**Kick-off: person-following hospital delivery cart**

We need a motorised cart that follows a nurse round the ward, or follows the guide tape already on some corridor floors. It carries supplies and medicines so that staff stop pushing trolleys. We are a young company: our first carts must soon be working on real wards, and we expect to change details after hearing from users. Plan for 20 carts a year. It is a middle-priced product; cost matters, but not before safety.

**What it must do**
- Carry 30 kg in all: 10 kg on top and 5 kg in any one storage place.
- Give access to supplies from both ends, and lock away at least 20 litres of medicines.
- Keep up with a walking nurse: at least 1.3 m/s on the level.
- Climb and hold on 6° ramps fully loaded, and cross 5 mm steps at lift doors from standstill.
- Work 4 hours between charges, driving a third of the time. Wards have 24 V, 3 A chargers.
- Take an optional 1 kg tablet on a mast, which turns toward the user.

**Limits**
- At most 700 mm wide and 950 mm long, with anything that swings in its worst position.
- Handle 900 to 1,150 mm above the floor.
- At most 100 kg empty, so that two people can roll it up a van's ramp.

**People around it**
- It must stop short of anyone in its path, forward or in reverse.
- An emergency stop must be in reach at each end and work without software.
- One person must be able to free a dead cart without tools and push it away.
- It must not tip on a 6° ramp with storage open at one end.
- Staff will lean on the handle with 250 N, and will lift one end of the loaded cart by it.

It works indoors on smooth floors and is wiped daily with disinfectant. Processes and suppliers are open.

The designer's answer:

## What the ward asks of the machine

I plan with 83 kg empty, the sum of my piece estimates, although the working figure is 73 kg. With 30 kg of goods and a 1 kg tablet that makes 114 kg.

- **Ramp:** 114 × 9.81 × sin 6° = 117 N, plus 22 N rolling drag at 2%. On 220 mm wheels that is 139 × 0.11 / 2 = 7.6 Nm a wheel.
- **Handle:** 250 N down. Lifting the laden rear takes about 460 N.
- **Open storage:** 100 N of goods pulled out at the rear, 356 mm behind the axle, tips with 36 Nm.

## Wheels that stay on the floor and storage that stays upright

1. **Two driven wheels at the rear, two casters in front.** Driven wheels in the middle turn more tightly. But on a rigid frame with casters 300 mm ahead and behind, they would hang 300 × sin 3° = 16 mm in the air at the foot of a 6° ramp, so they would need suspension. With one pair at each end, both pairs touch the floor there.

2. **150 mm casters.** About 480 N rests on them. A 5 mm step needs 480 × 27 / 70 = 185 N; the drive pushes with 223 N. With 100 mm casters it would need 232 N.

3. **Batteries low and forward.** Two 12 V, 20 Ah lead-acid batteries lie on each other ahead of the middle tube. Their 126 N, 342 mm ahead of the axle, hold down 43 Nm, more than the 36 Nm of the goods pulled out. Lithium would save mass, but here the mass is useful.

4. **100 mm anti-tip rollers 202 mm behind the axle.** They clear the floor by 28 mm and touch at 8°, so the ends of a 6° ramp don't lift the drive wheels. With 60 mm rollers the cart would lean back to 14° before they touch.

## Drive, brake and a way to free it

5. **A bought 24 V, 150 W gearmotor with brake on each side.** At 20 carts a year, a gearbox of our own isn't worth its development.
   - Speed: 3,200 / 24.75 = 129 rpm, or 1.49 m/s.
   - Torque: 0.45 × 24.75 × 0.9 = 10 Nm rated, against 7.6 needed. The driver's 11 A limit gives 12.3 Nm. I stop there because with all goods at the rear the casters would lift at about 14 Nm (estimate).
   - Holding: the spring brake gives 2 × 24.75 = 49.5 Nm at the wheel.
   - Bearings: if one wheel carries half the cart, its outer bearing sees 559 × 76.5 / 34 = 1.26 kN, well within a 6904.

6. **One knob frees both wheels.** A tie joins the brakes' levers, and a link leads to a red knob under the rear edge. Separate levers under the cart would need two reaches to the floor.

7. **Caster stems in two 6003 bearings, 33 mm apart.** Full push against a kerb with one caster gives 223 × 129 / 33 = 0.9 kN at the lower bearing, plus up to 480 × 37 / 33 = 0.5 kN from the trail, against a static rating of 3.25 kN.

## A cabinet that is open at both ends

8. **Two tiers on one post a side.** Corner posts would be stiffer but would stand where staff reach in. Each central post is 40 × 15 mm aluminium inside a 22 mm wall. A 460 N lift, 120 mm off centre, puts 117 Nm into one post: about 41 MPa at its screw holes, against some 240 MPa yield. A cross tie joins the posts' feet.

9. **Handle on two aluminium stringers.** They pass its load to the posts, at about 76 MPa, so that the 2 mm top plate doesn't carry it alone.

10. **Three aluminium trays and one locked ABS drawer, on ball slides with 300 mm of travel.** Two trays open forward; one tray and the drawer open to the rear. Doors would swing into the corridor. Each tray has a slam latch besides its slides' detents. The drawer ends 2 mm under the upper tier; only under the lock's keeper does its face dip 5 mm lower, over 60 mm, and there the keeper's leg hangs behind it. It has a bow handle, because a finger notch in a lower drawer would leave an opening 62 mm high, and 18 mm along the sides.

11. **Deck on a middle post and a rear frame.** A 3 mm steel plate joins cabinet to chassis. The rear frame is slotted aluminium profile, which we can alter after the first trials without new welding jigs.

## Seeing people, and stopping without software

12. **Several sensors, because one leaves gaps.** A lidar under the deck follows the person, a depth camera watches the floor, and a tape sensor reads the guide tape. Three guard sensors, two forward and one rearward, open a relay themselves.

13. **Two stop buttons, one at each end.** Two channels run through both. Either drops contactor, driver and brakes.

14. **A small servo module in the handle turns the tablet.** One kilogram 100 mm off its axis needs 0.10 Nm on a 6° slope; the module gives 0.3 Nm.

## Making twenty a year

- **Chassis:** sawn S235 box tube and laser-cut plate, welded and powder-coated. The head tubes are bored after welding, so that heat doesn't spoil the bearing seats.
- **Cabinet:** ABS plate, routed hollow, and laser-cut ABS sheet, bonded and painted by tier. Injection moulds would never pay back, and would freeze the shape.
- **Shroud:** ABS vacuum-formed over one male tool, so its sides need draft and no undercuts.
- **Trays, brackets, straps:** laser-cut and folded.
- **Drawer shell and electronics lid:** ABS bent hot; the lid is flame-retardant.
- **Posts, stringers:** milled from aluminium bar.
- **Hubs, caps, stems, rims:** turned. **Holders:** printed in PETG.
- **Bought:** gearmotors, tyres, bearings, slides, latches, lock, bow handle, batteries, sensors, computer and driver.

## Leads

The main cable passes the deck in a connector and climbs a groove in the right post to a board under the worktop. The three deck connectors differ in size, so they can't be swapped. The cable slots in the electronics plate have rubber edging.

## Putting it together, and getting back in

1. Weld and coat the chassis; fit battery well, casters, gearmotors, rear frame and wheels.
2. Fit the electronics on their removable plate, test, and close the lid.
3. Fit seat post, deck with posts, and freewheel link.
4. Lower each painted tier over the posts and tie it; fit lower tray and drawer before the upper tier.
5. Fit top plate, handle and tablet module; plug in all leads, then close the worktop and fit the upper trays.
6. Lower the batteries in over the nose, strap them, and slide on the shroud.

For a battery change, three knobs and four hook-and-loop pads release the shroud, and the cart stays on its wheels.

## Check against the brief

| Target | Verdict |
|---|---|
| 30 kg; 10 on top, 5 in each place | To be tested; the worktop's front overhangs walls and stringers |
| Access from both ends | Met: two trays open forward, a tray and the drawer to the rear |
| 20 litres, locked | Volume met: 28 litres up to the keeper's lower edge. Locking to be tested: try the 2 mm gap, and the dip at the keeper, with the flattest pack |
| 1.3 m/s | Met: 1.49 m/s |
| 6° ramp | Met: 7.6 of 10 Nm; brake 49.5 Nm, against 6.4 needed a wheel |
| 5 mm steps | Missed, by estimate, with the top's 10 kg at its rear edge: the rear then needs about 230 N of 223 N. The driver's limit must rise from 11 to 12 A, which gives 243 N, or 13.4 Nm a wheel, still under the 14 Nm at which the casters would lift. Else to be tested: 185 N front, about 206 N rear, with the goods spread evenly |
| 4 hours | To be tested: 480 Wh × 0.6 / 60 W (estimated average) = 4.8 h |
| 24 V, 3 A charger | Current met: the socket takes 3 A, behind a 4 A fuse. Ask the wards whether their chargers' plug and voltage suit a three-pin XLR socket and AGM batteries |
| 1 kg tablet | Turning met: 0.10 of 0.3 Nm; the module's bearing is to be tested with the mast |
| 700 mm wide | Met: 633 mm with both casters swung out |
| 950 mm long | Met: 848 mm with casters forward; the tablet, not in the model, may then reach 167 mm from its axis |
| Handle height | Met: 1,030 mm |
| 100 kg empty | Met by estimate: 83 kg; weigh the first cart |
| Stops short of people | Missed high up ahead, and above 340 mm behind (see below); else to be tested: 770 to 930 mm from full speed (estimate), in a 1,000 mm field |
| Emergency stops | One placed at each end; the relay circuit is to be laid out on the interface board, which the model shows bare, and then tested |
| Freeing a dead cart | To be tested: about 75 N on the knob |
| No tipping at 6° | To be tested: stands to about 12° (estimate) |
| Handle loads | To be tested: the top plate, in 6061-T6, may yield from about 740 N at its finger slot, 1.6 times the lift. In 5052-H32 it might from about 530 N, only 1.15 times. The 3 mm deck, which takes up the posts' 159 Nm (117 of them from one post) together with the tiers' walls, must be calculated before release |
| Following a nurse or the tape | To be tested |
| Disinfectant | To be tested on the paint and the bare PETG holders |
| Cost | Not costed; parts and labour are to be summed for 20 carts a year |

Two dangers remain. From 950 to 1,030 mm height only the camera sees ahead, and only beyond 1.5 m; a metre ahead, the guard sensors' view already ends at about 750 mm, and behind the cart nothing sees above about 340 mm. Further guard sensors must look level from the worktop's front edge, and cover the rear up to the handle's top, and open the same relay; how many cover the full width is to be worked out. And the empty, braked cart leans back on to its rollers at a pull of about 126 N on the handle. The rollers touch at 8°; whether they must sit further back to hold a 250 N pull is to be worked out.

The model that follows has neither the further sensors nor rollers further back, and no cart may be released to a ward before the sensors are in, the rollers' place is settled and the deck is calculated.

design.py (build123d, millimetres) builds the pieces and their assembly, and ends with product, the parts list, where each made piece names the folder of its shop programs. Its other words: bodies: what moves as one, the first standing still; joins: how the copies of a body hold; joints: a tree, each at 0 in the pose drawn; stops: copies that meet at the end of a range; loops: pins that close a linkage; couples: gears, screws, belts and cables; rolls: how it runs on the floor; cables: drawn only; order: each copy with the way it comes from, and how far; show: about six seconds of the product at work; along: threaded on before the wire is fixed; carries: the load of its use; yearly: how many are made in a year; spec: the ratings, loads, sizes and flows of such a product; drives: what moves each axis; tools: tool points with their payload. Part 1 of 4:

FILE: design.py
"""Person-following hospital delivery cart: a two-tier cabinet on a rear-drive wheelchair base. The casters lead, at -x."""

import functools
import math

from build123d import *


# Cabinet
END, HALF, CORNER = 385, 265, 70
WALL, SKIN, SHEET, RIM = 22, 4, 3, 5
INNER = HALF - WALL
TIER, Z_LOW = 300, 370
Z_UP, Z_TOP = Z_LOW + TIER, Z_LOW + 2 * TIER
WALL_END, WAIST, WAIST_DRAWER = 365.5, 195, 250
COVE, COVE_DRAWER = 55, 10
FLOOR_LOW, FLOOR_UP, OPENING = 66, 45, 55
LINER_TOP = TIER - 22
LINER_END, SILL_BACK, SILL_REBATE, SILL_SKIN = 345, 345, 8, 9
FIT, POCKET_R = 0.3, 8  # play round let-in sheets, and the corner that the router leaves
BADGE_X, BADGE_Z, BADGE_W, BADGE_H = -10, 232, 82, 62
SWITCH_Z, KEY_X, CHARGE_X = 33, 150, 200  # key switch and charge socket in the lower right wall

# Posts and tie plates
POST_W, POST_T, POST_HOLE = 40, 15, 13
POST_Y = INNER + SHEET
POST_PLAY, POST_MOUTH, POST_LEAD_IN = 1, (4, 15), 2  # a tier starts on the posts and slides down them freely
GROOVE_W, GROOVE_D, CABLE_ENTRY = 16, 9, (42, 78)  # cable way, which the trunk's plug passes
CROSS_TIE_T, CROSS_TIE_H, CROSS_TIE_SCREWS = 10, 40, (8, 32)
TIE_WIDE, TIE_NARROW, TIE_H = 96, 72, 30
TIE_WALL_HOLE, TIE_POST_HOLE = (36, 10), (POST_HOLE, 19)
TIE_RISE, TIE_TOP = 63, TIER - RIM - 0.5
WALL_SCREW = (290, 254)

# Top and handle
TOP_H, HANDLE_H, HANDLE_BLEND = 34, 60, 2
HANDLE_X, GRIP_X, GRIP_HALF, GRIP_R = 270, 308, 215, 15  # finger slot
INLAY_T, INLAY_RIM, INLAY_DEPTH, INLAY_END, INLAY_R = 3, 10, 4, 262, 50
LEDGE, TOP_JOINTS = 10, (CORNER - END, INLAY_END - INLAY_R)  # the inlay's seat, and where the top frame's sections are bonded
PLATE_T = 2
TOP_RIBS, RIB_W, RIB_HALF, RIB_SCREW_Y = (-280, -110, 50, 235), 12, 195, 180
HANDLE_BOSSES = [(346, s * 90) for s in (-1, 1)]
STRINGER_W, STRINGER_H, STRINGER_Y, STRINGER_SPAN = 12, 25, 235, (-100, 324)
STRINGER_BAR, STRINGER_FOOT = 30, 8  # its foot reaches out over post and wall
STRINGER_TAPS, STRINGER_BOLTS = (-90, -20, 20, 180, 250, 282), (296, 316)
PAN_X, PAN_SIZE, PAN_SCREW, PAN_FLANGE_R = 346, 62, 16, 12
USB_Y, USB_Z, USB_W, USB_H = 15, 24, 30, 14
BUTTON_Z = 45
STOP_Y, STOP_Z, STOP_H = 185, 15, 19  # the front stop button stands behind the trays' lips
STOP_TURN, STOP_FLAT, STOP_WALL, REAR_STOP_Z = 55, 1, 6, 36  # the rear one stands out from the handle's right corner, within the wheels' track
STOP_BAY = [(22, 13), (CORNER - STOP_FLAT - STOP_WALL, 23)]  # half of the room for its body and nut
RELEASE_AT = (350, 140)  # brake release button under the handle
HANDLE_BOARD_AT, HANDLE_BOARD = (140, 135), (160, 50)

# Trays, drawer and slides
FACE, BACK = 366, 22
TRAY_T, TRAY_R, TRAY_H, TRAY_HALF, TRAY_LIFT = 1.5, 2, 52, 242, 3
LIP_OUT, LIP_LENGTH, LIP_ANGLE, LIP_R, BACK_RIM = 24, 36, 55, 22, 11
SLIDE_L, SLIDE_W, SLIDE_T, TRAVEL = 350, 35, 12.7, 300  # 35 mm ball slide
SLIDE_X, SLIDE_Z = 10, 26.5
SLIDE_FIXED, SLIDE_MOVING = (30, 165, 295), (70, 282, 308)
LATCH_W, LATCH_T, LATCH_SPAN, LATCH_SCREW = 44, 12, (7, 37), (16, 22)  # slam latch under each tray's lip
BOLT_W, BOLT_SPAN, BOLT_DEPTH, BOLT_LIFT, BOLT_TAB = 16, (2, 10), 6, 8, (26, 23, 3)
DRAWER_HALF, DRAWER_H, DRAWER_R, DRAWER_T, DRAWER_LIFT = 240, 228, 45, 4, 4
DRAWER_SLIDE_Y = 170
KEEPER_DIP = (60, 5)  # room in the drawer's face for the keeper and its screws
BOW_SPAN, BOW_D, BOW_H, BOW_R, BOW_TAP = 128, 10, 35, 12, 10  # the drawer's bow handle
LOCK_Y, LOCK_Z, LOCK_LENGTH = 168, 615, 20
CAM_W, CAM_REACH, CAM_T, CAM_OVERLAP = 20, 24, 2.5, 10
KEEPER_W, KEEPER_T, KEEPER_SPAN, KEEPER_SCREW_X, KEEPER_PITCH = 50, 3, (347, 378), 364, 26
BREAK = 0.5  # chamfer on turned ends

# Deck and its supports
DECK_T, DECK_INSET = 3, 3
Z_DECK = Z_LOW - DECK_T
BEAM_W, BEAM_H, BEAM_HALF, BEAM_BOLTS = 40, 20, 220, (-195, -70, 70, 195)
SOCKET_W, SEAT_POST_W, SOCKET_TOP, POST_FOOT, CROSS_BOLT_Z = 35, 30, 330, 240, 275
LIDAR_X, LIDAR_SCREW, LIDAR_EAR, LIDAR_PLUG = -290, 24, 3, 10
DECK_PLUG_X, DECK_PLUGS = 300, {"lidar": (0, 12), "trunk": (35, 20), "switch": (70, 16)}  # y and thread; no plug fits another's socket
CLIP_H = 12

# Chassis: box tubes 40 high
Z_FRAME, TUBE_H, TUBE_WALL, TUBE_R = 183, 40, 2, 3
FRAME_TOP, FRAME_BOTTOM = Z_FRAME + TUBE_H / 2, Z_FRAME - TUBE_H / 2
CASTER_X, CASTER_Y = -324, 204
MID_X, REAR_X = -101, 210
FRONT_W, MID_W, REAR_W, SIDE_W = 30, 40, 30, 20
ARM_Y, RAIL_Y = 178, 145
ARM_SPAN, RAIL_SPAN = (CASTER_X + FRONT_W / 2, MID_X + MID_W / 2), (MID_X + MID_W / 2, REAR_X + REAR_W / 2)
HOOP_D, HOOP_WALL, HOOP_X, HOOP_Y, HOOP_R, HOOP_END = 14, 1.5, -350, 175, 60, -255
MOTOR_PLATE_T = 5
MOTOR_Y = RAIL_Y + SIDE_W / 2 + MOTOR_PLATE_T

# Batteries, 12 V 20 Ah: they lie one on the other with their terminals forward, and lift out between the cross tubes
BATTERY, TERMINAL, TERMINAL_H = (77, 181, 163), (23.5, 76), 4
WELL_T, WELL_Z, WELL_HALF, WELL_END_HALF, WELL_BOLT_Y = 2, 82, 94, 88, 65
WELL_FRONT, WELL_REAR = ARM_SPAN[0] - WELL_T, MID_X - MID_W / 2 + WELL_T
BATTERY_X = MID_X - MID_W / 2 - 2
BATTERY_TOP = WELL_Z + WELL_T + 2 * BATTERY[0]
FOAM, FOAM_GAP = (20, 140, 10), 7  # strips squeezed by 30%
WELL_STRIP, WELL_STRIP_Z, STRAP_PAD = (10, 120, 2), (96, 130), (20, 40, 5)  # foam at the batteries' sides and backs
BUFFER, BUFFER_Z = (30, 40, 23), (120, Z_FRAME)  # they keep the terminals off the well and the front tube
STRAP_W, STRAP_T, STRAP_X, STRAP_STUD_Z, HAND_NOTCH_Z = 20, 2, (-265, -141), 150, 104
STRAP_TOE, STRAP_CATCH = 7, 1.5
TAPE_Z, TAPE_SCREW, TAPE_SENSOR_T = 96, 65, 16

# Depth camera on the front of the battery well, sheltered by the front tube
CAMERA, CAMERA_Z, CAMERA_SCREW = (90, 25, 25), 146, 22.5

# Guard sensors, tilted up from straight down: two in the top frame watch the whole front, and one under the deck the rear
GUARD, GUARD_TILT, GUARD_SCREW, GUARD_OUTLET = (40, 20, 12), 48, 14, 3
GUARD_T, GUARD_FOOT, GUARD_HOLE, GUARD_LEG, GUARD_RISE = 2, 24, 15, 27, 19
FRONT_GUARD_X, FRONT_GUARD_Y, REAR_GUARD_AT = -319, 115, (345, 18)
GUARD_WINDOW = [(FRONT_GUARD_X - 12, 25), (-END, 45)]  # half of the notch in the top plate that each front sensor looks through

# Drive wheels
AXLE_X, WHEEL_R, WHEEL_Y, TYRE_W = 138, 110, 243, 62
RIM_R, BEAD_R, BARREL_R, HUB_R = 81, 74, 64, 20
RIM_FACE, BEAD_OUT, BEAD_IN, DISH, DISC, HUB_IN, NUT_SEAT = 32, 26, -25, 28, 19, -27, 6
AXLE_D, KEY_W, KEY_TO = 17, 5, 10.8  # DIN 6885 key 5 x 5
SHIM = (17, 24, 2)  # DIN 988
CAP_BORE, CAP_R = 32, 23
O_CORD, O_DEPTH, O_WIDTH = 1.5, 1.2, 2  # the O-ring that holds a cap is squeezed by 20%
PRY_W, PRY_H = 2.5, 1.5  # gap for a screwdriver under a cap's rim
TYRE_STRETCH, BEAD_SQUEEZE = 1.6, 0.75  # tyres are stretched onto their rims and pinched from each side
WINDOWS, WINDOW_START, RING_SCREW_R, RING_T, RING_TAP = 5, 42, 69, 3, 10

# Gearmotor: module, pinion teeth, wheel teeth of each stage
STAGE_1, STAGE_2, SHIFT = (1, 12, 54), (1.25, 12, 66), 0.35
COUNTER_X = STAGE_2[0] * (STAGE_2[1] + STAGE_2[2]) / 2
MOTOR_X = COUNTER_X + STAGE_1[0] * (STAGE_1[1] + STAGE_1[2]) / 2
MOTOR_TILT, MOTOR_R = 10, 37
GEAR_BOLTS = [(x, y) for x in (-20, 20) for y in (-36, 36)]
ENCODER_Z, ENCODER_SCREW = -133, 23
LEVER_L, LEVER_W, LEVER_SPAN, LEVER_RING, LEVER_THROW = 110, 12, (-118, -115), (12, 18), 25

# Freewheel pull: a tie joins both brake levers, and a link leads from it to a knob under the cabinet's rear edge
LEVER_PIN, LEVER_TIE_D, JOURNAL_D, LEVER_TIE_TAP, E_CLIP = 102, 12, 10, 10, (8, 16, 1)  # DIN 6799 8
PULL_T, PULL_W, PULL_Y, PULL_PLAY, PULL_SLOPE = 3, 20, -14, 0.3, 20
PULL_ELBOW, PULL_KNEE, PULL_TAB, PULL_KNOB = (242, 122), 62, 34, 24
GUIDE_AT, GUIDE_W, GUIDE_FOOT, GUIDE_SCREW, GUIDE_PIN = (300, 326), 40, 28, (13, 19), (8, 4, 11)  # the pin's shoulder, its length, and its thread's
BALL_D, BALL_H, BALL_TAP = 32, 29, 12

# Casters
CASTER_R, CASTER_W, CASTER_HUB_R, TRAIL = 75, 46, 52, 37
TYRE_RIB = [(CASTER_HUB_R, 6), (CASTER_HUB_R + 2, 4)]  # keeps the tyre on its hub
SWIVEL = {-1: 130, 1: 65}
FORK_T, FORK_GAP, FORK_TOP, FORK_END_R, CROWN = 5, 56, 160, 32, (-24, 28)
HEAD_D, HEAD_H = 40, 53
STEM_D, STEM_SPIGOT, STEM_TAP = 17, 9, 18
HEAD_BEARINGS, HEAD_SEAT, HEAD_BORE = (3, 36), 34.98, 32  # heights of two 6003 bearings in the head tube
CIRCLIP_T, CIRCLIP_GROOVE, GROOVE_WIDTH = 1.5, 37, 1.6  # DIN 472 35 x 1.5
SPACER_L = 14

# Rear frame: 30 x 30 slotted profile
PROFILE, CORE = 30, 6.8
COUNTERBORE = (15, 9)  # lets a bolt bear on the core
TAIL_X, TAIL_Z, UPRIGHT_Y, STUB_H = 340, 78, 97, 60
STAY_Z = FRAME_TOP + STUB_H + PROFILE / 2
TIP_BAR, TIP_FRONT, TIP_BOLTS = 20, 190, (200, 222)
ROLLER_R, ROLLER_W, BUSH_L = 50, 22, 19
BRACKET, BRACKET_HOLE = 28, 17

# Shroud. Rows: x, half width at the rim, rim height, crown height
SHROUD_ROWS = [(-420, 130, 238, 252), (-280, 158, 229, 280), (-180, 172, 218, 290), (-90, 184, 214, 292), (0, 189, 190, 292),
               (80, 187, 186, 292), (140, 168, 190, 286), (200, 144, 180, 240), (320, 116, 100, 120)]
SHROUD_T, SHROUD_TOP, SHROUD_FOOT = 3.1, 292, 110
NOSE_X, NOSE_L = -250, 115
FENDER_R, FENDER_ROLL, FENDER_FLAT, FENDER_EDGE = 140, 17, 205, 268
SHROUD_TRIM = [(-343, 148, 12), (-180, 173, 600), (-90, 184, 400), (13, 190, 20), (21, 226, 100), (36, FENDER_EDGE, 8),
               (228, FENDER_EDGE, 5), (253, 227, 120), (264, 158, 5), (108, 158, 40)]
POST_SLOT = [(108, 23, 15), (-136, 23, 12)]  # lets the shroud off forward past the seat post
PILLARS, KNOB_HOLE = ((-57, -48), (-57, 48), (65, -36)), 8
BRACE_W, BRACE_T, BRACE_TURN, BRACE_TIP, BRACE_BAR_Z = 20, 3, 50, 215, 70  # a steel brace holds each fender at both ends
FENDER_PAD = (20, 20, 6)

# Electronics plate and what stands on it
E_SPAN, E_HALF, E_T = (-78, 190), 152, 2
Z_E = FRAME_TOP + E_T
E_SCREWS, E_SLOT_AT, E_SLOT = (-60, 170), (-22, -20), (28, 140)
CONNECTOR_AT, CONNECTOR, CONNECTOR_SCREWS, CONNECTOR_POLES = (-84, -118), (80, 36, 16), (13, 32), 16
PANEL_Z, BREAKER_Y, FUSE_Y, PANEL_FLANGE = 229, -55, -30, 22
Z_TRUNK, PANEL_SLOT = 253, (94, 15)
LID_T, LID_R, LID_SPAN, LID_SECTION = 2, 3, (-72, 192), [(E_HALF - 1, 0), (E_HALF - 1, 40), (110, 70)]
LID_FLAT, LID_SCREWS, LID_VENTS = 105, [(177, s * 90) for s in (-1, 1)], range(-40, 101, 14)
BOXES = {"driver": ((42, -95), (76, 100, 28)), "contactor": ((130, -112), (44, 44, 42)),
         "converter": ((-50, 100), (36, 80, 22)), "computer": ((137, 92), (90, 90, 36))}
BOX_SCREW_INSET = 13
DRIVER_PLUS, PRECHARGE_FUSE, DIODE_AT, DIODE = (-17, 15), (40, 10, 11), (108, -68), (28, 28, 11)
BOARD_AT, BOARD, BOARD_T, BOARD_HOLE, STANDOFF_H, PLUG_H, SIDE_PLUG_L = (45, 55), (80, 160), 1.6, 4.5, 7, 10, 8
# JST sockets: x, y on the board, series and ways. Only the two brakes, the two stop buttons and the two front guards share a kind of plug
BOARD_PLUGS = {"left brake": (-33, -57, "XH4"), "left encoder": (-33, -42, "PH4"), "tape": (-33, -27, "PH6"), "right encoder": (-33, -11, "PH5"),
               "right brake": (-33, 4, "XH4"), "converter": (-33, 57, "VH3"),
               "coil": (33, -41, "XH2"), "driver": (33, -27, "XH5"), "trunk": (33, -1, "PUD12"), "guard": (33, 20, "XH6"), "supply": (33, 36, "VH2"), "switch": (33, 57, "VH5")}
NANO_AT, NANO_USB = (6, -68), (24, 5)
HANDLE_PLUGS = {"left guard": (-63, 18, "PH6"), "right guard": (-47.5, 18, "PH6"), "trunk": (-31, 17, "PUD12"), "front stop": (-14, 15, "XH4"), "rear stop": (1, 15, "XH4"),
                "button": (13, 15, "XH2"), "pan": (26, 15, "XH5"), "usb": (41, 15, "XH3"), "release": (57, 15, "XH6")}
TRUNK_PEG, PEG_D = (5.9, 4.85), 1.65  # locating pegs of the JST PUD side-entry socket

# Standard parts. Screw heads: diameter, height. Nuts: across flats, hexagon height, overall height. Washers and bearings: bore, outside, width
BUTTON_HEAD = {3: (5.7, 1.65), 4: (7.6, 2.2), 5: (9.5, 2.75), 6: (10.5, 3.3), 8: (14, 4.4)}
CAP_HEAD = {3: (5.5, 3), 6: (10, 6), 8: (13, 8)}
LOCKNUT = {3: (5.5, 2.4, 4), 4: (7, 3.2, 5), 6: (10, 5.2, 7), 8: (13, 6.8, 9.2), 12: (18, 10.8, 14.4)}
WASHER = {6: (6.4, 12, 1.6), 8: (8.4, 16, 1.6), 12: (13, 24, 2.5)}
CAM_WASHER, STEM_WASHER = (4.3, 12, 1), (8.4, 21, 4)
BEARINGS = {"608": (8, 22, 7), "6003": (17, 35, 10), "6904": (20, 37, 9)}
PITCH = {3: 0.5, 4: 0.7, 5: 0.8, 6: 1, 8: 1.25, 12: 1.75}
TAP_DRILL = {3: 2.5, 4: 3.3, 5: 4.2, 6: 5, 8: 6.8}
CLEARANCE, CLOSE_FIT_8 = {3: 3.4, 4: 4.5, 5: 5.5, 6: 6.6, 8: 9}, 8.4
INSERT_D, INSERT_L, INSERT_HOLE = 5, 8, 11

X, Y, Z = Vector(1, 0, 0), Vector(0, 1, 0), Vector(0, 0, 1)
SIDES = (-1, 1)
UP, DOWN = (Align.CENTER, Align.CENTER, Align.MIN), (Align.CENTER, Align.CENTER, Align.MAX)


def at(origin, z=Z, x=None):
    """A place whose own z axis points along z."""
    return Location(Plane(Vector(origin), x_dir=x or (Y if abs(Vector(z).X) > 0.9 else X), z_dir=z))


def polar(r, degrees, centre=(0, 0)):
    return centre[0] + r * math.cos(math.radians(degrees)), centre[1] + r * math.sin(math.radians(degrees))


def rounded_corner(before, corner, after, r):
    """Start, middle and end of the arc that rounds a corner."""
    a, b = (before - corner).normalized(), (after - corner).normalized()
    half = math.radians(a.get_angle(b)) / 2
    return corner + a * (r / math.tan(half)), corner + (a + b).normalized() * (r / math.sin(half) - r), corner + b * (r / math.tan(half))


def outline(points):
    """A face from corners (x, y) or (x, y, radius)."""
    if sum(p[0] * q[1] - q[0] * p[1] for p, q in zip(points, [*points[1:], points[0]])) < 0:
        points = points[::-1]
    spots = [Vector(p[0], p[1]) for p in points]
    corners = [rounded_corner(spots[k - 1], spots[k], spots[(k + 1) % len(spots)], p[2]) if len(p) > 2 and p[2] else (spots[k],) for k, p in enumerate(points)]
    edges = []
    for this, following in zip(corners, [*corners[1:], corners[0]]):
        if len(this) > 1:
            edges.append(Edge.make_three_point_arc(*this))
        if (this[-1] - following[0]).length > 1e-6:
            edges.append(Edge.make_line(this[-1], following[0]))
    return Face(Wire(edges))


def oblong(x0, x1, y0, y1, r=0):
    return outline([(x0, y0, r), (x1, y0, r), (x1, y1, r), (x0, y1, r)])


def slot(x, y, d, play):
    """A hole that lets its screw shift along x."""
    return oblong(x - d / 2 - play, x + d / 2 + play, y - d / 2, y + d / 2, d / 2)


def mirrored(half):
    """Corners on the +y side, completed by those on the -y side."""
    return [*half, *[(p[0], -p[1], *p[2:]) for p in half[::-1] if p[1]]]


def bent(points, t, r):
    """The section of a sheet t thick along a centre line, with inside radius r at each bend."""
    spots, sides = [Vector(*p) for p in points], ([], [])
    ways = [(b - a).normalized() for a, b in zip(spots, spots[1:])]
    for k, spot in enumerate(spots):
        a, b = ways[max(k - 1, 0)], ways[min(k, len(ways) - 1)]
        mitre, left = Z.cross(a + b) / (1 + a.dot(b)), a.cross(b).Z
        for side, sign in zip(sides, (1, -1)):
            p = spot + mitre * (sign * t / 2)
            side.append((p.X, p.Y, 0 if abs(left) < 1e-6 else r if left * sign > 0 else r + t))
    return outline(sides[0] + sides[1][::-1])


def pad(face, plane, start, end, mode=Mode.ADD):
    """Extrudes a sketch on a plane from start to end along the plane's normal."""
    extrude(plane.offset(start) * face, end - start, dir=plane.z_dir, mode=mode)


def pocket(face, plane, start, end):
    pad(face, plane, start, end, Mode.SUBTRACT)


def turned(points, mode=Mode.ADD):
    """Revolves corners (radius, z) or (radius, z, rounding) about z."""
    revolve(Plane.XZ * outline(points), Axis.Z, mode=mode)


def boss(places, d, height, mode=Mode.ADD):
    """Cylinders that stand on the given places."""
    with Locations(*places):
        Cylinder(d / 2, height, align=UP, mode=mode)


def drill(places, d, depth):
    """Holes that go down from the given places."""
    with Locations(*places):
        Cylinder(d / 2, depth, align=DOWN, mode=Mode.SUBTRACT)


def tap(places, d, depth):
    """Blind tapped holes, drilled three pitches deeper than the thread."""
    drill(places, d, depth)
    drill(places, TAP_DRILL[d], depth + 3 * PITCH[d])


def cabinet_plan(inset=0):
    return oblong(inset - END, END - inset, inset - HALF, HALF - inset, CORNER - inset)


def board_holes(size):
    return [(a * (size[0] / 2 - BOARD_HOLE), b * (size[1] / 2 - BOARD_HOLE)) for a in SIDES for b in SIDES]


# ---------------------------------------------------------------- Tiers

POST_WAY, POST_WAY_DEPTH = (POST_W + POST_PLAY) / 2, SHEET + POST_T + POST_PLAY
KEY_PLACE, CHARGE_PLACE = (at((x, WALL, SWITCH_Z), Y) for x in (KEY_X, CHARGE_X))


def rebate_edge(floor, drawer, gap=0):
    """Half the outline of the rebate that takes a wall's liners, from the floor upward."""
    inset, r, top = RIM + gap, 5 - gap, LINER_TOP - gap
    if drawer:
        return [(WAIST_DRAWER - inset, floor + inset, r), (WAIST_DRAWER - inset, top, r)]
    rim = floor + OPENING - inset
    return [(LINER_END - gap, floor + inset, r), (LINER_END - gap, rim, r), (WAIST - inset, rim, COVE + inset), (WAIST - inset, top, r)]


def tie_rows(floor):
    """Height of each tie plate's wide edge, and the way its narrow edge lies."""
    return (floor + TIE_RISE, 1), (TIE_TOP, -1)


def tie_flank(z):
    """The edge of the room for a wall's top tie plate, at a height."""
    return TIE_WIDE / 2 + 0.5 - (TIE_WIDE - TIE_NARROW) / 2 * (TIE_TOP - z) / TIE_H, z


def slide_screws(floor):
    return [(SLIDE_X + x, floor + SLIDE_Z) for x in SLIDE_FIXED]


def wall_inserts(floor, drawer):
    ties = [(s * TIE_WALL_HOLE[0], z + way * TIE_WALL_HOLE[1]) for z, way in tie_rows(floor) for s in SIDES]
    return ties + [(s * x, z) for s in ((-1,) if drawer else SIDES) for x, z in slide_screws(floor)]


def side_wall(floor, drawer):
    """A right-hand wall with its inner face on y = 0, routed hollow from that face."""
    rim, hollow = floor + OPENING, SKIN - WALL
    rear = [(WALL_END, floor), (WAIST_DRAWER, floor, COVE_DRAWER), (WAIST_DRAWER, TIER)] if drawer else [(WALL_END, rim), (WAIST, rim, COVE), (WAIST, TIER)]
    with BuildPart() as wall:
        pad(outline([(-WALL_END, 0), (WALL_END, 0), *rear, (-WAIST, TIER), (-WAIST, rim, COVE), (-WALL_END, rim)]), Plane.XZ, 0, -WALL)
        pad(oblong(-END, END, -HALF - INNER, WALL, CORNER), Plane.XY, 0, TIER, Mode.INTERSECT)
        pocket(outline(rebate_edge(floor, drawer) + [(-x, z, r) for x, z, r in rebate_edge(floor, False)[::-1]]), Plane.XZ, 0, -SHEET)
        recess = [tie_flank(z) for z in (TIE_TOP - TIE_H, TIER)]
        pocket(outline(recess + [(-x, z) for x, z in recess[::-1]]), Plane.XZ, 0, -SHEET)
        way = [(POST_WAY + POST_MOUTH[0], 0), (POST_WAY, POST_MOUTH[1]), (POST_WAY, TIER)]
        pocket(outline(way + [(-x, z) for x, z in way[::-1]]), Plane.XZ, 0, -POST_WAY_DEPTH)
        for s in SIDES:  # weight pockets
            wide = drawer and s > 0
            pocket(oblong(s * 52, s * (235 if wide else 165), floor + 12, LINER_TOP - 7, POCKET_R), Plane.XZ, 0, hollow)
            pocket(oblong(s * 30, s * 275, 8, floor - 8, POCKET_R), Plane.XZ, 0, hollow)
            if not wide:
                pocket(oblong(s * 185, s * 295, floor + 12, rim - 12, POCKET_R), Plane.XZ, 0, hollow)
        drill([at((x, SHEET, z), -Y) for x, z in wall_inserts(floor, drawer)], INSERT_D, INSERT_HOLE)
        if drawer:
            drill([at((s * WALL_SCREW[0], WALL_SCREW[1] - INNER, 0), -Z) for s in SIDES], INSERT_D, INSERT_HOLE)
    return wall.part


def make_upper_wall():
    return side_wall(FLOOR_UP, False)


def make_lower_right_wall():
    with BuildPart() as wall:
        add(side_wall(FLOOR_LOW, True))
        drill([KEY_PLACE], 16.4, SKIN)
        drill([CHARGE_PLACE], 24.4, SKIN)
    return wall.part


def make_lower_left_wall():
    with BuildPart() as wall:
        add(side_wall(FLOOR_LOW, True))
        mirror(about=Plane.XZ, mode=Mode.REPLACE)
    return wall.part


def liner(floor, drawer):
    post, low = POST_WAY, floor + TIE_RISE
    wide, narrow = TIE_WIDE / 2 + 0.5, TIE_NARROW / 2 + 0.5
    notches = [tie_flank(LINER_TOP - FIT), tie_flank(TIE_TOP - TIE_H - 0.5), (post, TIE_TOP - TIE_H - 0.5),
               (post, low + TIE_H + 0.5), (narrow, low + TIE_H + 0.5), (wide, low - 0.5), (post, low - 0.5)]
    with BuildPart() as sheet:
        pad(outline([(post, floor + RIM + FIT), *rebate_edge(floor, drawer, FIT), *notches]), Plane.XY, 0, SHEET)
        if not drawer:
            drill([(x, z, SHEET) for x, z in slide_screws(floor)], 4.5, SHEET)
    return sheet.part


def make_upper_liner():
    return liner(FLOOR_UP, False)


def make_lower_liner():
    return liner(FLOOR_LOW, False)


def make_drawer_liner():
    return liner(FLOOR_LOW, True)


KEEPER_SCREWS = [(KEEPER_SCREW_X, LOCK_Y + s * KEEPER_PITCH / 2) for s in SIDES]


STRIKE_DEPTH = BOLT_DEPTH + 1


def sill(height, soffit, strike):
    """The rounded end of a tier's floor, between its walls."""
    with BuildPart() as bar:
        pad(cabinet_plan(), Plane.XY, 0, height)
        pad(oblong(SILL_BACK, END + 1, -INNER, INNER), Plane.XY, 0, height, Mode.INTERSECT)
        pocket(oblong(SILL_BACK, SILL_BACK + SILL_REBATE, -HALF, HALF), Plane.XY, height - SHEET, height)
        pocket(oblong(SILL_BACK - 20, END - 10, -145, 145, 10), Plane.XY, 0, height - SILL_SKIN)
        if strike:  # for the bolt of a tray's latch
            pocket(oblong(FACE + BOLT_SPAN[0] - 1, FACE + BOLT_SPAN[1] + 0.5, -BOLT_W / 2 - 4, BOLT_W / 2 + 4, 3), Plane.XY, height - STRIKE_DEPTH, height)
        if soffit:
            pocket(cabinet_plan(RIM), Plane.XY, 0, SHEET)
            drill([at((x, y, SHEET), -Z) for x, y in KEEPER_SCREWS], INSERT_D, INSERT_HOLE)
    return bar.part


def make_upper_sill():
    return sill(FLOOR_UP, soffit=True, strike=True)


def make_lower_sill():
    return sill(FLOOR_LOW, soffit=False, strike=True)


def make_drawer_sill():
    return sill(FLOOR_LOW, soffit=False, strike=False)


FLOOR_END = SILL_BACK + SILL_REBATE - FIT
DIVIDER_TENON = (100, 160)
FLOOR_SPACERS = [(SLIDE_X + x, s * DRAWER_SLIDE_Y) for s in SIDES for x in SLIDE_FIXED[::2]]


def divider_slots(play):
    for s in SIDES:
        pocket(oblong(-SHEET / 2 - play, SHEET / 2 + play, s * (DIVIDER_TENON[0] - FIT), s * (DIVIDER_TENON[1] + FIT)), Plane.XY, 0, SHEET)


def make_upper_floor():
    with BuildPart() as floor:
        Box(2 * FLOOR_END, 2 * INNER, SHEET, align=UP)
    return floor.part


def make_lower_floor():
    with BuildPart() as floor:
        Box(2 * FLOOR_END, 2 * INNER, SHEET, align=UP)
        drill([(x, y, SHEET) for x, y in FLOOR_SPACERS], 4.5, SHEET)
        divider_slots(0.1)
    return floor.part


def make_soffit():
    with BuildPart() as sheet:
        pad(cabinet_plan(RIM + FIT), Plane.XY, 0, SHEET)
        pad(oblong(-END, END, -INNER, INNER), Plane.XY, 0, SHEET, Mode.INTERSECT)
        drill([(x, y, SHEET) for x, y in KEEPER_SCREWS], 4.5, SHEET)
        divider_slots(FIT)
    return sheet.part


def make_divider():
    # Shuts the drawer's bay off from the front; its tenons stand in floor and soffit
    with BuildPart() as sheet:
        pad(oblong(0.5 - INNER, INNER - 0.5, 0, TIER - FLOOR_LOW - 0.5), Plane.XY, 0, SHEET)
        for s in SIDES:
            pad(oblong(s * DIVIDER_TENON[0], s * DIVIDER_TENON[1], -SHEET, TIER - FLOOR_LOW + SHEET), Plane.XY, 0, SHEET)
    return sheet.part


def make_badge():
    with BuildPart() as badge:
        with BuildSketch():
            add(oblong(-BADGE_W / 2, BADGE_W / 2, 0, 20, 2))
            add(outline([(-36, 10), (36, 10), (36, BADGE_H, 35), (-36, BADGE_H, 35)]))
        extrude(amount=SHEET)
    return badge.part


TIE_LEVELS = [(base + z, way) for base, floor in ((Z_LOW, FLOOR_LOW), (Z_UP, FLOOR_UP)) for z, way in tie_rows(floor)]
POST_TIE_HOLES = [(s * POST_HOLE, z - Z_LOW + way * TIE_POST_HOLE[1]) for z, way in TIE_LEVELS for s in SIDES]
POST_TAP = 15
POST_END_HOLES = [at((s * POST_HOLE, POST_T / 2, z), way) for z, way in ((0, -Z), (2 * TIER, Z)) for s in SIDES]


def make_post():
    with BuildPart() as post:
        pad(oblong(-POST_W / 2, POST_W / 2, 0, POST_T), Plane.XY, 0, 2 * TIER)
        chamfer(post.edges().group_by(Axis.Z)[-1].sort_by(Axis.Y)[-1], POST_LEAD_IN)
        pocket(oblong(-GROOVE_W / 2, GROOVE_W / 2, POST_T - GROOVE_D, POST_T), Plane.XY, 0, 2 * TIER)
        pocket(oblong(-6, 6, *CABLE_ENTRY, 6), Plane.XZ, 0, -POST_T)
        drill([at((0, 0, z), -Y) for z in CROSS_TIE_SCREWS], CLEARANCE[5], POST_T)
        drill([at((x, 0, z), -Y) for x, z in POST_TIE_HOLES], 4, POST_T)
        tap(POST_END_HOLES, 5, POST_TAP)
    return post.part


CROSS_TIE_HOLES, CROSS_TIE_TAP = [at((0, s * POST_Y, z), Y * s) for s in SIDES for z in CROSS_TIE_SCREWS], 12


def make_cross_tie():
    # Makes one frame of both posts, so that a push on the handle doesn't bend the deck
    with BuildPart() as tie:
        pad(oblong(-CROSS_TIE_T / 2, CROSS_TIE_T / 2, -POST_Y, POST_Y), Plane.XY, 0, CROSS_TIE_H)
        tap(CROSS_TIE_HOLES, 5, CROSS_TIE_TAP)
    return tie.part


def make_tie_plate():
    with BuildPart() as plate:
        pad(outline([(-TIE_WIDE / 2, 0, 1), (TIE_WIDE / 2, 0, 1), (TIE_NARROW / 2, TIE_H, 1), (-TIE_NARROW / 2, TIE_H, 1)]), Plane.XY, 0, SHEET)
        drill([(s * x, y, SHEET) for x, y in (TIE_WALL_HOLE, TIE_POST_HOLE) for s in SIDES], 4.5, SHEET)
    return plate.part


SPACER_D, SPACER_H, SPACER_TAP = 12, FLOOR_LOW - SHEET, 10
SPACER_HOLES = [at((0, 0, SPACER_H)), at((0, 0, 0), -Z)]


def make_floor_spacer():
    # Carries a drawer slide down to the deck
    with BuildPart() as spacer:
        Cylinder(SPACER_D / 2, SPACER_H, align=UP)
        chamfer(spacer.edges().filter_by(GeomType.CIRCLE), BREAK)
        tap(SPACER_HOLES, 4, SPACER_TAP)
    return spacer.part


POST_SCREWS = [(a * POST_HOLE, s * (POST_Y + POST_T / 2)) for s in SIDES for a in SIDES]
WALL_SCREWS = [(a * WALL_SCREW[0], s * WALL_SCREW[1]) for s in SIDES for a in SIDES]
LIDAR_SCREWS = [(LIDAR_X + a * LIDAR_SCREW, 0) for a in SIDES]
REAR_GUARD_SCREWS = [(REAR_GUARD_AT[0] + GUARD_HOLE, REAR_GUARD_AT[1] + s * GUARD_SCREW) for s in SIDES]
GUIDE_Y = PULL_Y - (PULL_T + GUIDE_PIN[1]) / 2
GUIDE_SCREWS = [(GUIDE_AT[0] + s * GUIDE_SCREW[0], GUIDE_Y - GUIDE_SCREW[1]) for s in SIDES]


def make_deck():
    # Steel plate under the cabinet, with windows between its load paths
    with BuildPart() as deck:
        pad(cabinet_plan(DECK_INSET), Plane.XY, 0, DECK_T)
        for s in SIDES:
            for x0, x1, y0, y1 in ((-340, -140, 45, 220), (-62, 15, 20, 220), (65, 275, 20, 220)):
                pocket(oblong(x0, x1, s * y0, s * y1, 20), Plane.XY, 0, DECK_T)
        for d, spots in ((3, LIDAR_SCREWS + REAR_GUARD_SCREWS), (4, GUIDE_SCREWS), (4.5, FLOOR_SPACERS + WALL_SCREWS), (5.5, POST_SCREWS), (6.6, [(MID_X, y) for y in BEAM_BOLTS]),
                         (9, [(TAIL_X, s * UPRIGHT_Y) for s in SIDES]), (12, [(LIDAR_X + LIDAR_PLUG, 0)]), *[(d + 0.4, [(DECK_PLUG_X, y)]) for y, d in DECK_PLUGS.values()]):
            drill([(x, y, DECK_T) for x, y in spots], d, DECK_T)
    return deck.part


# ---------------------------------------------------------------- Top and handle

TOP_ROOM = PLATE_T + STRINGER_H
HANDLE_ROOM = HANDLE_H - RIM
RAMP_R = HANDLE_H - TOP_H
HANDLE_BOARD_HOLES = [(HANDLE_BOARD_AT[0] + x, HANDLE_BOARD_AT[1] + y) for x, y in board_holes(HANDLE_BOARD)]
STRINGER_SCREWS, HANDLE_SCREWS = ([(x, s * STRINGER_Y) for s in SIDES for x in xs] for xs in (STRINGER_TAPS, STRINGER_BOLTS))
HANDLE_SEATS = [at((x, y, z), -Z) for spots, z in ((HANDLE_BOSSES, PLATE_T), (HANDLE_SCREWS, TOP_ROOM)) for x, y in spots]
TOP_SCREWS, RIB_SEATS = [(x, s * RIB_SCREW_Y) for x in TOP_RIBS for s in SIDES], [at((0, s * RIB_SCREW_Y, 0), -Z) for s in SIDES]
STOP_CORNER = Pos(END - CORNER, HALF - CORNER) * Rot(0, 0, STOP_TURN)
FRONT_STOP, REAR_STOP, STOP_HOLE = at((-END, STOP_Y, STOP_Z), -X), STOP_CORNER * at((CORNER - STOP_FLAT, 0, REAR_STOP_Z), X), 16.2
FRONT_GUARD_SCREWS = [(FRONT_GUARD_X + GUARD_HOLE, s * FRONT_GUARD_Y + a * GUARD_SCREW) for s in SIDES for a in SIDES]
BUTTON_PLACE, BUTTON_HOLE = at((GRIP_X, 0, BUTTON_Z), -X), 12.2
PAN_SCREWS = [polar(PAN_SCREW, a) for a in (0, 120, 240)]


def inlay_outline(gap=0):
    inset = INLAY_RIM + gap
    return outline(mirrored([(inset - END, HALF - inset, CORNER - inset), (INLAY_END - gap, HALF - inset, INLAY_R - gap)]))


def top_section(x0, x1, y0=-HALF):
    """A length of the rim round the worktop, with the ledge that the inlay is bonded to."""
    with BuildPart() as frame:
        pad(cabinet_plan(), Plane.XY, 0, TOP_H)
        pocket(inlay_outline(), Plane.XY, TOP_H - INLAY_DEPTH, TOP_H)
        pocket(outline(mirrored([(RIM - END, HALF - RIM, CORNER - RIM), (HANDLE_X, HALF - RIM), (HANDLE_X, GRIP_HALF + RIM), (HANDLE_X - RIM, GRIP_HALF + RIM)])), Plane.XY, 0, TOP_ROOM)
        pocket(inlay_outline(LEDGE), Plane.XY, 0, TOP_H)
        drill([FRONT_STOP], STOP_HOLE, RIM)
        pad(oblong(x0, x1, y0, HALF), Plane.XY, 0, TOP_H, Mode.INTERSECT)
    return frame.part


def make_top_front():
    return top_section(-END, TOP_JOINTS[0])


def make_top_rail():
    return top_section(*TOP_JOINTS, 0)


def make_top_rear():
    return top_section(TOP_JOINTS[1], HANDLE_X)


def make_top_rib():
    # Carries the inlay, and is screwed to the top plate
    with BuildPart() as rib:
        Box(RIB_W, 2 * RIB_HALF, STRINGER_H, align=UP)
        drill(RIB_SEATS, INSERT_D, INSERT_HOLE)
    return rib.part


def handle_plan():
    return (cabinet_plan() - oblong(-END, HANDLE_X, -HALF, HALF) - oblong(HANDLE_X - 40, GRIP_X, -GRIP_HALF, GRIP_HALF, GRIP_R)).face()


def make_handle():
    with BuildPart() as handle:
        pad(handle_plan(), Plane.XY, 0, HANDLE_H)
        fillet([e for e in handle.edges().group_by(Axis.Z)[-1] if e.center().X > HANDLE_X + 1], HANDLE_BLEND)
        pocket(STOP_CORNER * oblong(CORNER - STOP_FLAT, CORNER + 1, -CORNER, CORNER), Plane.XY, 0, HANDLE_H)
        drill([at((HANDLE_X, HALF, HANDLE_H), Y)], 2 * RAMP_R, 2 * HALF)
        pocket((cabinet_plan(RIM) - oblong(0, GRIP_X + RIM, -GRIP_HALF - RIM, GRIP_HALF + RIM, GRIP_R + RIM)).face(), Plane.XY, 0, TOP_ROOM)
        pocket(STOP_CORNER * outline(mirrored([(x, y, POCKET_R + 1) for x, y in STOP_BAY])), Plane.XY, 0, HANDLE_ROOM)
        pocket(oblong(GRIP_X + RIM, END - RIM, -170, 170, POCKET_R + 1), Plane.XY, 0, HANDLE_ROOM)
        boss([(x, y, PLATE_T) for x, y in HANDLE_BOSSES], 14, HANDLE_ROOM - PLATE_T)
        drill(HANDLE_SEATS, INSERT_D, INSERT_HOLE)
        half = PAN_SIZE / 2 + FIT
        pocket(oblong(PAN_X - half, PAN_X + half, -half, half, 6), Plane.XY, HANDLE_ROOM, HANDLE_H)
        pocket(oblong(USB_Y - USB_W / 2, USB_Y + USB_W / 2, USB_Z - USB_H / 2, USB_Z + USB_H / 2, 4), Plane.YZ, END - RIM, END)
        drill([BUTTON_PLACE], BUTTON_HOLE, RIM)
        drill([REAR_STOP], STOP_HOLE, STOP_WALL)
    return handle.part


def trunk_notch():
    return oblong(-GROOVE_W / 2, GROOVE_W / 2, INNER + 2, HALF + 5, 4)


def make_top_plate():
    # The metal core that ties worktop and handle to the posts
    inset = RIM + FIT
    with BuildPart() as plate:
        pad(cabinet_plan(inset), Plane.XY, 0, PLATE_T)
        pocket(outline(mirrored([(HANDLE_X - inset, GRIP_HALF + inset), (GRIP_X + inset, GRIP_HALF + inset, GRIP_R + inset)])), Plane.XY, 0, PLATE_T)
        pocket(trunk_notch(), Plane.XY, 0, PLATE_T)
        for s in SIDES:
            pocket(Pos(0, s * FRONT_GUARD_Y) * outline(mirrored([(*GUARD_WINDOW[0], 3), GUARD_WINDOW[1]])), Plane.XY, 0, PLATE_T)
        for d, spots in ((3.4, HANDLE_BOARD_HOLES + FRONT_GUARD_SCREWS + [(PAN_X + x, y) for x, y in PAN_SCREWS]), (4.5, TOP_SCREWS + HANDLE_BOSSES + STRINGER_SCREWS + HANDLE_SCREWS),
                         (5.5, POST_SCREWS), (16.4, [RELEASE_AT])):
            drill([(x, y, PLATE_T) for x, y in spots], d, PLATE_T)
    return plate.part


STRINGER_TAP, STRINGER_BACK = 10, STRINGER_Y - STRINGER_W / 2


def stringer():
    """The right-hand one. Its web carries the handle, and the post's screws clamp its foot to the post."""
    with BuildPart() as bar:
        pad(oblong(*STRINGER_SPAN, STRINGER_BACK, STRINGER_BACK + STRINGER_BAR), Plane.XY, 0, STRINGER_H)
        pocket(oblong(*STRINGER_SPAN, STRINGER_BACK + STRINGER_W, HALF), Plane.XY, STRINGER_FOOT, STRINGER_H)
        tap([at((x, STRINGER_Y, 0), -Z) for x in STRINGER_TAPS], 4, STRINGER_TAP)
        drill([(x, STRINGER_Y, STRINGER_H) for x in STRINGER_BOLTS], CLEARANCE[4], STRINGER_H)
        drill([(x, y, STRINGER_FOOT) for x, y in POST_SCREWS if y > 0], CLEARANCE[5], STRINGER_FOOT)
    return bar.part


def make_left_stringer():
    with BuildPart() as bar:
        add(stringer())
        mirror(about=Plane.XZ, mode=Mode.REPLACE)
    return bar.part


def make_right_stringer():
    with BuildPart() as bar:
        add(stringer())
        pocket(trunk_notch(), Plane.XY, 0, STRINGER_FOOT)
    return bar.part


GUARD_LEAN = polar(1, 180 - GUARD_TILT)
GUARD_SEAT = at((GUARD_RISE * GUARD_LEAN[0], 0, GUARD_RISE * GUARD_LEAN[1]), Vector(-GUARD_LEAN[1], 0, GUARD_LEAN[0]), Y)


def make_guard_bracket():
    # Stands on the top plate with a sensor under its leg, or hangs from the deck with one on the leg's other face
    mid = GUARD_T / 2
    knee = (mid * math.tan(math.radians(GUARD_TILT / 2)), mid)
    with BuildPart() as bracket:
        pad(bent([(GUARD_FOOT, mid), knee, polar(GUARD_LEG, 180 - GUARD_TILT, knee)], GUARD_T, GUARD_T), Plane.XZ, -GUARD[0] / 2, GUARD[0] / 2)
        drill([p for s in SIDES for p in (Pos(GUARD_HOLE, s * GUARD_SCREW, GUARD_T), GUARD_SEAT * Pos(s * GUARD_SCREW, 0))], CLEARANCE[3], GUARD_T)
    return bracket.part


INLAY_UNDERSIDE = TOP_ROOM + INLAY_DEPTH - TOP_H


def make_inlay():
    with BuildPart() as inlay:
        pad(inlay_outline(FIT), Plane.XY, 0, INLAY_T)
        pad(inlay_outline(LEDGE + FIT), Plane.XY, INLAY_UNDERSIDE, 0)  # lies on ribs and stringers
    return inlay.part


HOLDER_H = 17
HOLDERS = {"large": (-280, -133), "small": (-245, 18), "stepped": (-205, 172)}


def make_large_holder():
    with BuildPart() as holder:
        pad(oblong(-56, 56, -76, 76, 7), Plane.XY, 0, HOLDER_H)
        pocket(oblong(-42, 42, -60, 60, 8), Plane.XY, 6, HOLDER_H)
        chamfer(holder.faces().sort_by(Axis.Z)[-1].outer_wire().edges(), 1.5)
    return holder.part


def make_small_holder():
    with BuildPart() as holder:
        pad(oblong(-55, 55, -32, 32, 7), Plane.XY, 0, HOLDER_H)
        pocket(oblong(-38, 32, -19, 19, 18), Plane.XY, 6, HOLDER_H)
        chamfer(holder.faces().sort_by(Axis.Z)[-1].outer_wire().edges(), 1.5)
    return holder.part


def make_stepped_holder():
    with BuildPart() as holder:
        pad(outline([(25, -46, 4), (25, 52, 4), (-20, 52, 4), (-20, 14, 4), (-82, 14, 4), (-82, -46, 4)]), Plane.XY, 0, HOLDER_H)
        pad(oblong(-14, 22, -78, -40, 4), Plane.XY, 0, 8)
        pocket(oblong(-12, 30, -50, -28, 3), Plane.XY, 8, HOLDER_H)
        pocket(oblong(-72, -28, -36, 4, 5), Plane.XY, 8, HOLDER_H)
    return holder.part


# ---------------------------------------------------------------- Trays and drawer

TRAY_SIDE = INNER - SLIDE_T


def make_tray():
    """One folded blank: rims over the slides and along the back, and a front that runs out into the pull lip."""
    mid, top, bend = TRAY_T / 2, TRAY_H - TRAY_T / 2, TRAY_T + TRAY_R
    knee = (FACE + LIP_OUT, top)
    lengthwise = bent([(BACK - BACK_RIM, top), (BACK + mid, top), (BACK + mid, mid), (FACE - mid, mid), (FACE - mid, top), knee, polar(LIP_LENGTH, -LIP_ANGLE, knee)], TRAY_T, TRAY_R)
    half = [(TRAY_HALF, top), (TRAY_SIDE - mid, top), (TRAY_SIDE - mid, mid)]
    with BuildPart() as tray:
        pad(lengthwise, Plane.XZ, -TRAY_HALF, TRAY_HALF)
        fillet([e for e in tray.edges() if abs(e.length - TRAY_T) < 1e-3 and e.center().X > knee[0] + 10], LIP_R)
        for s in SIDES:
            pocket(oblong(BACK, FACE, s * (TRAY_SIDE - bend), s * HALF), Plane.XY, 0, bend + 1)
            pocket(oblong(BACK - BACK_RIM, BACK + bend, s * TRAY_SIDE, s * HALF), Plane.XY, 0, TRAY_H)
        pad(bent(half + [(-y, z) for y, z in half[::-1]], TRAY_T, TRAY_R), Plane.YZ, BACK + bend, FACE - bend)
        drill([at((SLIDE_X + x, s * TRAY_SIDE, SLIDE_Z - TRAY_LIFT), Y * s) for x in SLIDE_MOVING for s in SIDES], 4.5, TRAY_T)
        drill([at((FACE, s * LATCH_SCREW[0], LATCH_SCREW[1] - TRAY_LIFT), X) for s in SIDES], 4.5, TRAY_T)
    return tray.part


Z_DRAWER = Z_LOW + FLOOR_LOW + DRAWER_LIFT
Z_DRAWER_FLOOR = Z_LOW + FLOOR_LOW + SLIDE_T
DRAWER_INSIDE = DRAWER_HALF - DRAWER_T


def lock_section(d, flats):
    return Face(Wire.make_circle(d / 2)) & oblong(-flats / 2, flats / 2, -d, d)


def make_drawer_shell():
    """Face and sides in one sheet, bent hot over a form."""
    side, face, (wide, deep) = DRAWER_HALF - DRAWER_T / 2, FACE - DRAWER_T / 2, KEEPER_DIP
    with BuildPart() as shell:
        pad(bent([(BACK, -side), (face, -side), (face, side), (BACK, side)], DRAWER_T, DRAWER_R - DRAWER_T), Plane.XY, 0, DRAWER_H)
        pocket(oblong(LOCK_Y - wide / 2, LOCK_Y + wide / 2, DRAWER_H - deep, DRAWER_H), Plane.YZ, FACE - 2 * DRAWER_T, FACE)
        drill([at((FACE, s * BOW_SPAN / 2, LOCK_Z - Z_DRAWER), X) for s in SIDES], CLEARANCE[4], DRAWER_T)
        pocket(Pos(LOCK_Y, LOCK_Z - Z_DRAWER) * lock_section(19.4, 16.4), Plane.YZ, FACE - DRAWER_T, FACE)  # 19 mm cam lock, 16 across flats
    return shell.part

def make_drawer_floor():
    with BuildPart() as floor:
        pad(outline(mirrored([(BACK, DRAWER_INSIDE), (FACE - DRAWER_T, DRAWER_INSIDE, DRAWER_R - DRAWER_T)])), Plane.XY, 0, DRAWER_T)
        drill([(SLIDE_X + x, s * DRAWER_SLIDE_Y, DRAWER_T) for x in SLIDE_MOVING for s in SIDES], 4.5, DRAWER_T)
    return floor.part


def make_drawer_back():
    with BuildPart() as back:
        pad(oblong(-DRAWER_INSIDE, DRAWER_INSIDE, 0, Z_DRAWER + DRAWER_H - Z_DRAWER_FLOOR - DRAWER_T), Plane.XY, 0, DRAWER_T)
    return back.part


def make_lock_cam():
    # Reaches up behind the keeper
    with BuildPart() as cam:
        pad(oblong(-CAM_W / 2, CAM_W / 2, -CAM_W / 2, CAM_REACH, 6), Plane.XY, 0, CAM_T)
        pocket(oblong(-3.6, 3.6, -3.6, 3.6), Plane.XY, 0, CAM_T)
    return cam.part


def make_keeper():
    # Angle under the upper tier; its slots set the drawer's play
    mid, (leg, end) = KEEPER_T / 2, KEEPER_SPAN
    with BuildPart() as keeper:
        pad(bent([(mid, LOCK_Z + CAM_REACH - CAM_OVERLAP - Z_UP), (mid, -mid), (end - leg, -mid)], KEEPER_T, KEEPER_T), Plane.XZ, -KEEPER_W / 2, KEEPER_W / 2)
        for x, y in KEEPER_SCREWS:
            pocket(slot(x - leg, y - LOCK_Y, CLEARANCE[4], 1.5), Plane.XY, -KEEPER_T, 0)
    return keeper.part


# ---------------------------------------------------------------- Chassis

def box_tube(w, h, start, end):
    """Box tube along x."""
    pad(oblong(-w / 2, w / 2, -h / 2, h / 2, TUBE_R), Plane.YZ, start, end)
    pocket(oblong(TUBE_WALL - w / 2, w / 2 - TUBE_WALL, TUBE_WALL - h / 2, h / 2 - TUBE_WALL, TUBE_R - TUBE_WALL), Plane.YZ, start, end)


# Each tube's ends and holes
FRONT_HALF, MID_HALF, REAR_HALF = CASTER_Y - 14, ARM_Y - SIDE_W / 2, RAIL_Y - SIDE_W / 2
ARM_L, RAIL_L = ARM_SPAN[1] - ARM_SPAN[0], RAIL_SPAN[1] - RAIL_SPAN[0]
VENT, RIVET_NUT, KEY_WAY = 4, {4: (6, 10), 6: (9, 15)}, {6: 12, 8: 15}
COPES = [(s * CASTER_Y, 0, TUBE_H / 2) for s in SIDES]
FRONT_VENTS, MID_VENTS = [at((0, 0, -TUBE_H / 2), -Z)], [(0, 0, TUBE_H / 2)]
WELL_NUTS = [at((s * WELL_BOLT_Y, 0, -TUBE_H / 2), -Z) for s in SIDES]
RAIL_NUTS = [(x - RAIL_SPAN[0], 0, TUBE_H / 2) for x in E_SCREWS]
REAR_HOLES = [at((s * UPRIGHT_Y, 0, -TUBE_H / 2), -Z) for s in SIDES]


def make_front_tube():
    with BuildPart() as tube:
        box_tube(FRONT_W, TUBE_H, -FRONT_HALF, FRONT_HALF)
        drill(COPES, HEAD_D, TUBE_H)
        drill(FRONT_VENTS, VENT, TUBE_WALL)
        drill(WELL_NUTS, RIVET_NUT[6][0], TUBE_WALL)
    return tube.part


def make_caster_arm():
    with BuildPart() as tube:
        box_tube(SIDE_W, TUBE_H, 0, ARM_L)
    return tube.part


def make_middle_tube():
    # Carries the seat post and the battery well
    with BuildPart() as tube:
        box_tube(MID_W, TUBE_H, -MID_HALF, MID_HALF)
        drill(MID_VENTS, VENT, TUBE_H)
        drill(WELL_NUTS, RIVET_NUT[6][0], TUBE_WALL)
    return tube.part


def make_rail():
    with BuildPart() as tube:
        box_tube(SIDE_W, TUBE_H, 0, RAIL_L)
        drill(RAIL_NUTS, RIVET_NUT[4][0], TUBE_WALL)
    return tube.part


def make_rear_tube():
    """The stubs' bolts pass its lower wall and bear inside the upper one."""
    with BuildPart() as tube:
        box_tube(REAR_W, TUBE_H, -REAR_HALF, REAR_HALF)
        drill(REAR_HOLES, CLEARANCE[8], TUBE_H)
        drill(REAR_HOLES, KEY_WAY[8], TUBE_WALL)
    return tube.part


# One bore from below for both bearings, with a circlip's groove, and the stem screw's room over the shoulder
HEAD_SHOULDER = HEAD_BEARINGS[1] + BEARINGS["6003"][2]
HEAD_TUBE = [(HEAD_BORE / 2, HEAD_SHOULDER), (HEAD_SEAT / 2, HEAD_SHOULDER), (HEAD_SEAT / 2, HEAD_BEARINGS[0]), (CIRCLIP_GROOVE / 2, HEAD_BEARINGS[0]),
             (CIRCLIP_GROOVE / 2, HEAD_BEARINGS[0] - GROOVE_WIDTH), (HEAD_SEAT / 2, HEAD_BEARINGS[0] - GROOVE_WIDTH), (HEAD_SEAT / 2, BREAK), (HEAD_SEAT / 2 + BREAK, 0),
             (HEAD_D / 2, 0), (HEAD_D / 2, HEAD_H - BREAK), (HEAD_D / 2 - BREAK, HEAD_H), (HEAD_BORE / 2 + BREAK, HEAD_H), (HEAD_BORE / 2, HEAD_H - BREAK)]


def make_head_tube():
    with BuildPart() as tube:
        turned(HEAD_TUBE)
    return tube.part


def make_nose_hoop():
    with BuildPart() as hoop:
        with BuildLine() as path:
            FilletPolyline((HOOP_END - HOOP_X, -HOOP_Y), (0, -HOOP_Y), (0, HOOP_Y), (HOOP_END - HOOP_X, HOOP_Y), radius=HOOP_R)
        with BuildSketch(Plane((HOOP_END - HOOP_X, -HOOP_Y, 0), z_dir=X)):
            Circle(HOOP_D / 2)
            Circle(HOOP_D / 2 - HOOP_WALL, mode=Mode.SUBTRACT)
        sweep(path=path.line)
    return hoop.part


def drive_place(side):
    """The gearmotor's frame: z along the axle outward, x toward the motor."""
    x, z = polar(1, 180 - MOTOR_TILT)
    return at((AXLE_X, side * MOTOR_Y, WHEEL_R), Y * side, Vector(x, 0, z))


def make_motor_plate():
    # Hangs from a rail, and takes the gearbox and the anti-tip arm
    bolts = [(drive_place(-1) * Pos(x, y)).position for x, y in GEAR_BOLTS]
    low, high = -48, FRAME_TOP - 6 - WHEEL_R
    with BuildPart() as plate:
        pad(outline([(-39, low, 8), (96, low, 8), (96, 0, 20), (80, high, 5), (-39, high, 5)]), Plane.XY, 0, MOTOR_PLATE_T)
        drill([(p.X - AXLE_X, p.Z - WHEEL_R, MOTOR_PLATE_T) for p in bolts] + [(x - AXLE_X, TAIL_Z - WHEEL_R, MOTOR_PLATE_T) for x in TIP_BOLTS], 6.6, MOTOR_PLATE_T)
    return plate.part


BRACE_R = FENDER_R - SHROUD_T - FENDER_PAD[2]


def make_fender_brace():
    # A bar across the motor plate, whose two arms fold outward under the fender
    fold, mid = BRACE_R - 2 * BRACE_T, BRACE_T / 2
    knee = (BRACE_BAR_Z * math.tan(math.radians(BRACE_TURN)), BRACE_BAR_Z)
    tip = polar(fold, 90 - BRACE_TURN)
    with BuildPart() as brace:
        pad(bent([(-tip[0], tip[1]), (-knee[0], knee[1]), knee, tip], BRACE_W, 10), Plane.XZ, 0, -BRACE_T)
        for s in SIDES:
            across = Plane.YZ.rotated((0, s * BRACE_TURN, 0))
            pad(bent([(mid, fold - 1), (mid, BRACE_R - mid), (BRACE_TIP - MOTOR_Y, BRACE_R - mid)], BRACE_T, BRACE_T), across, -BRACE_W / 2, BRACE_W / 2)
    return brace.part


# The well's bolts, and self-clinching studs for the straps and the tape sensor
WELL_BOLTS = [(x, s * WELL_BOLT_Y) for x in (CASTER_X, MID_X) for s in SIDES]
CAMERA_SCREWS = [at((WELL_FRONT + WELL_T, s * CAMERA_SCREW, CAMERA_Z - WELL_Z), X) for s in SIDES]
STRAP_STUDS = [at((x, s * WELL_HALF, STRAP_STUD_Z - WELL_Z), Y * s) for x in STRAP_X for s in SIDES]
SENSOR_STUDS = [at((WELL_REAR, s * TAPE_SCREW, TAPE_Z - WELL_Z), X) for s in SIDES]
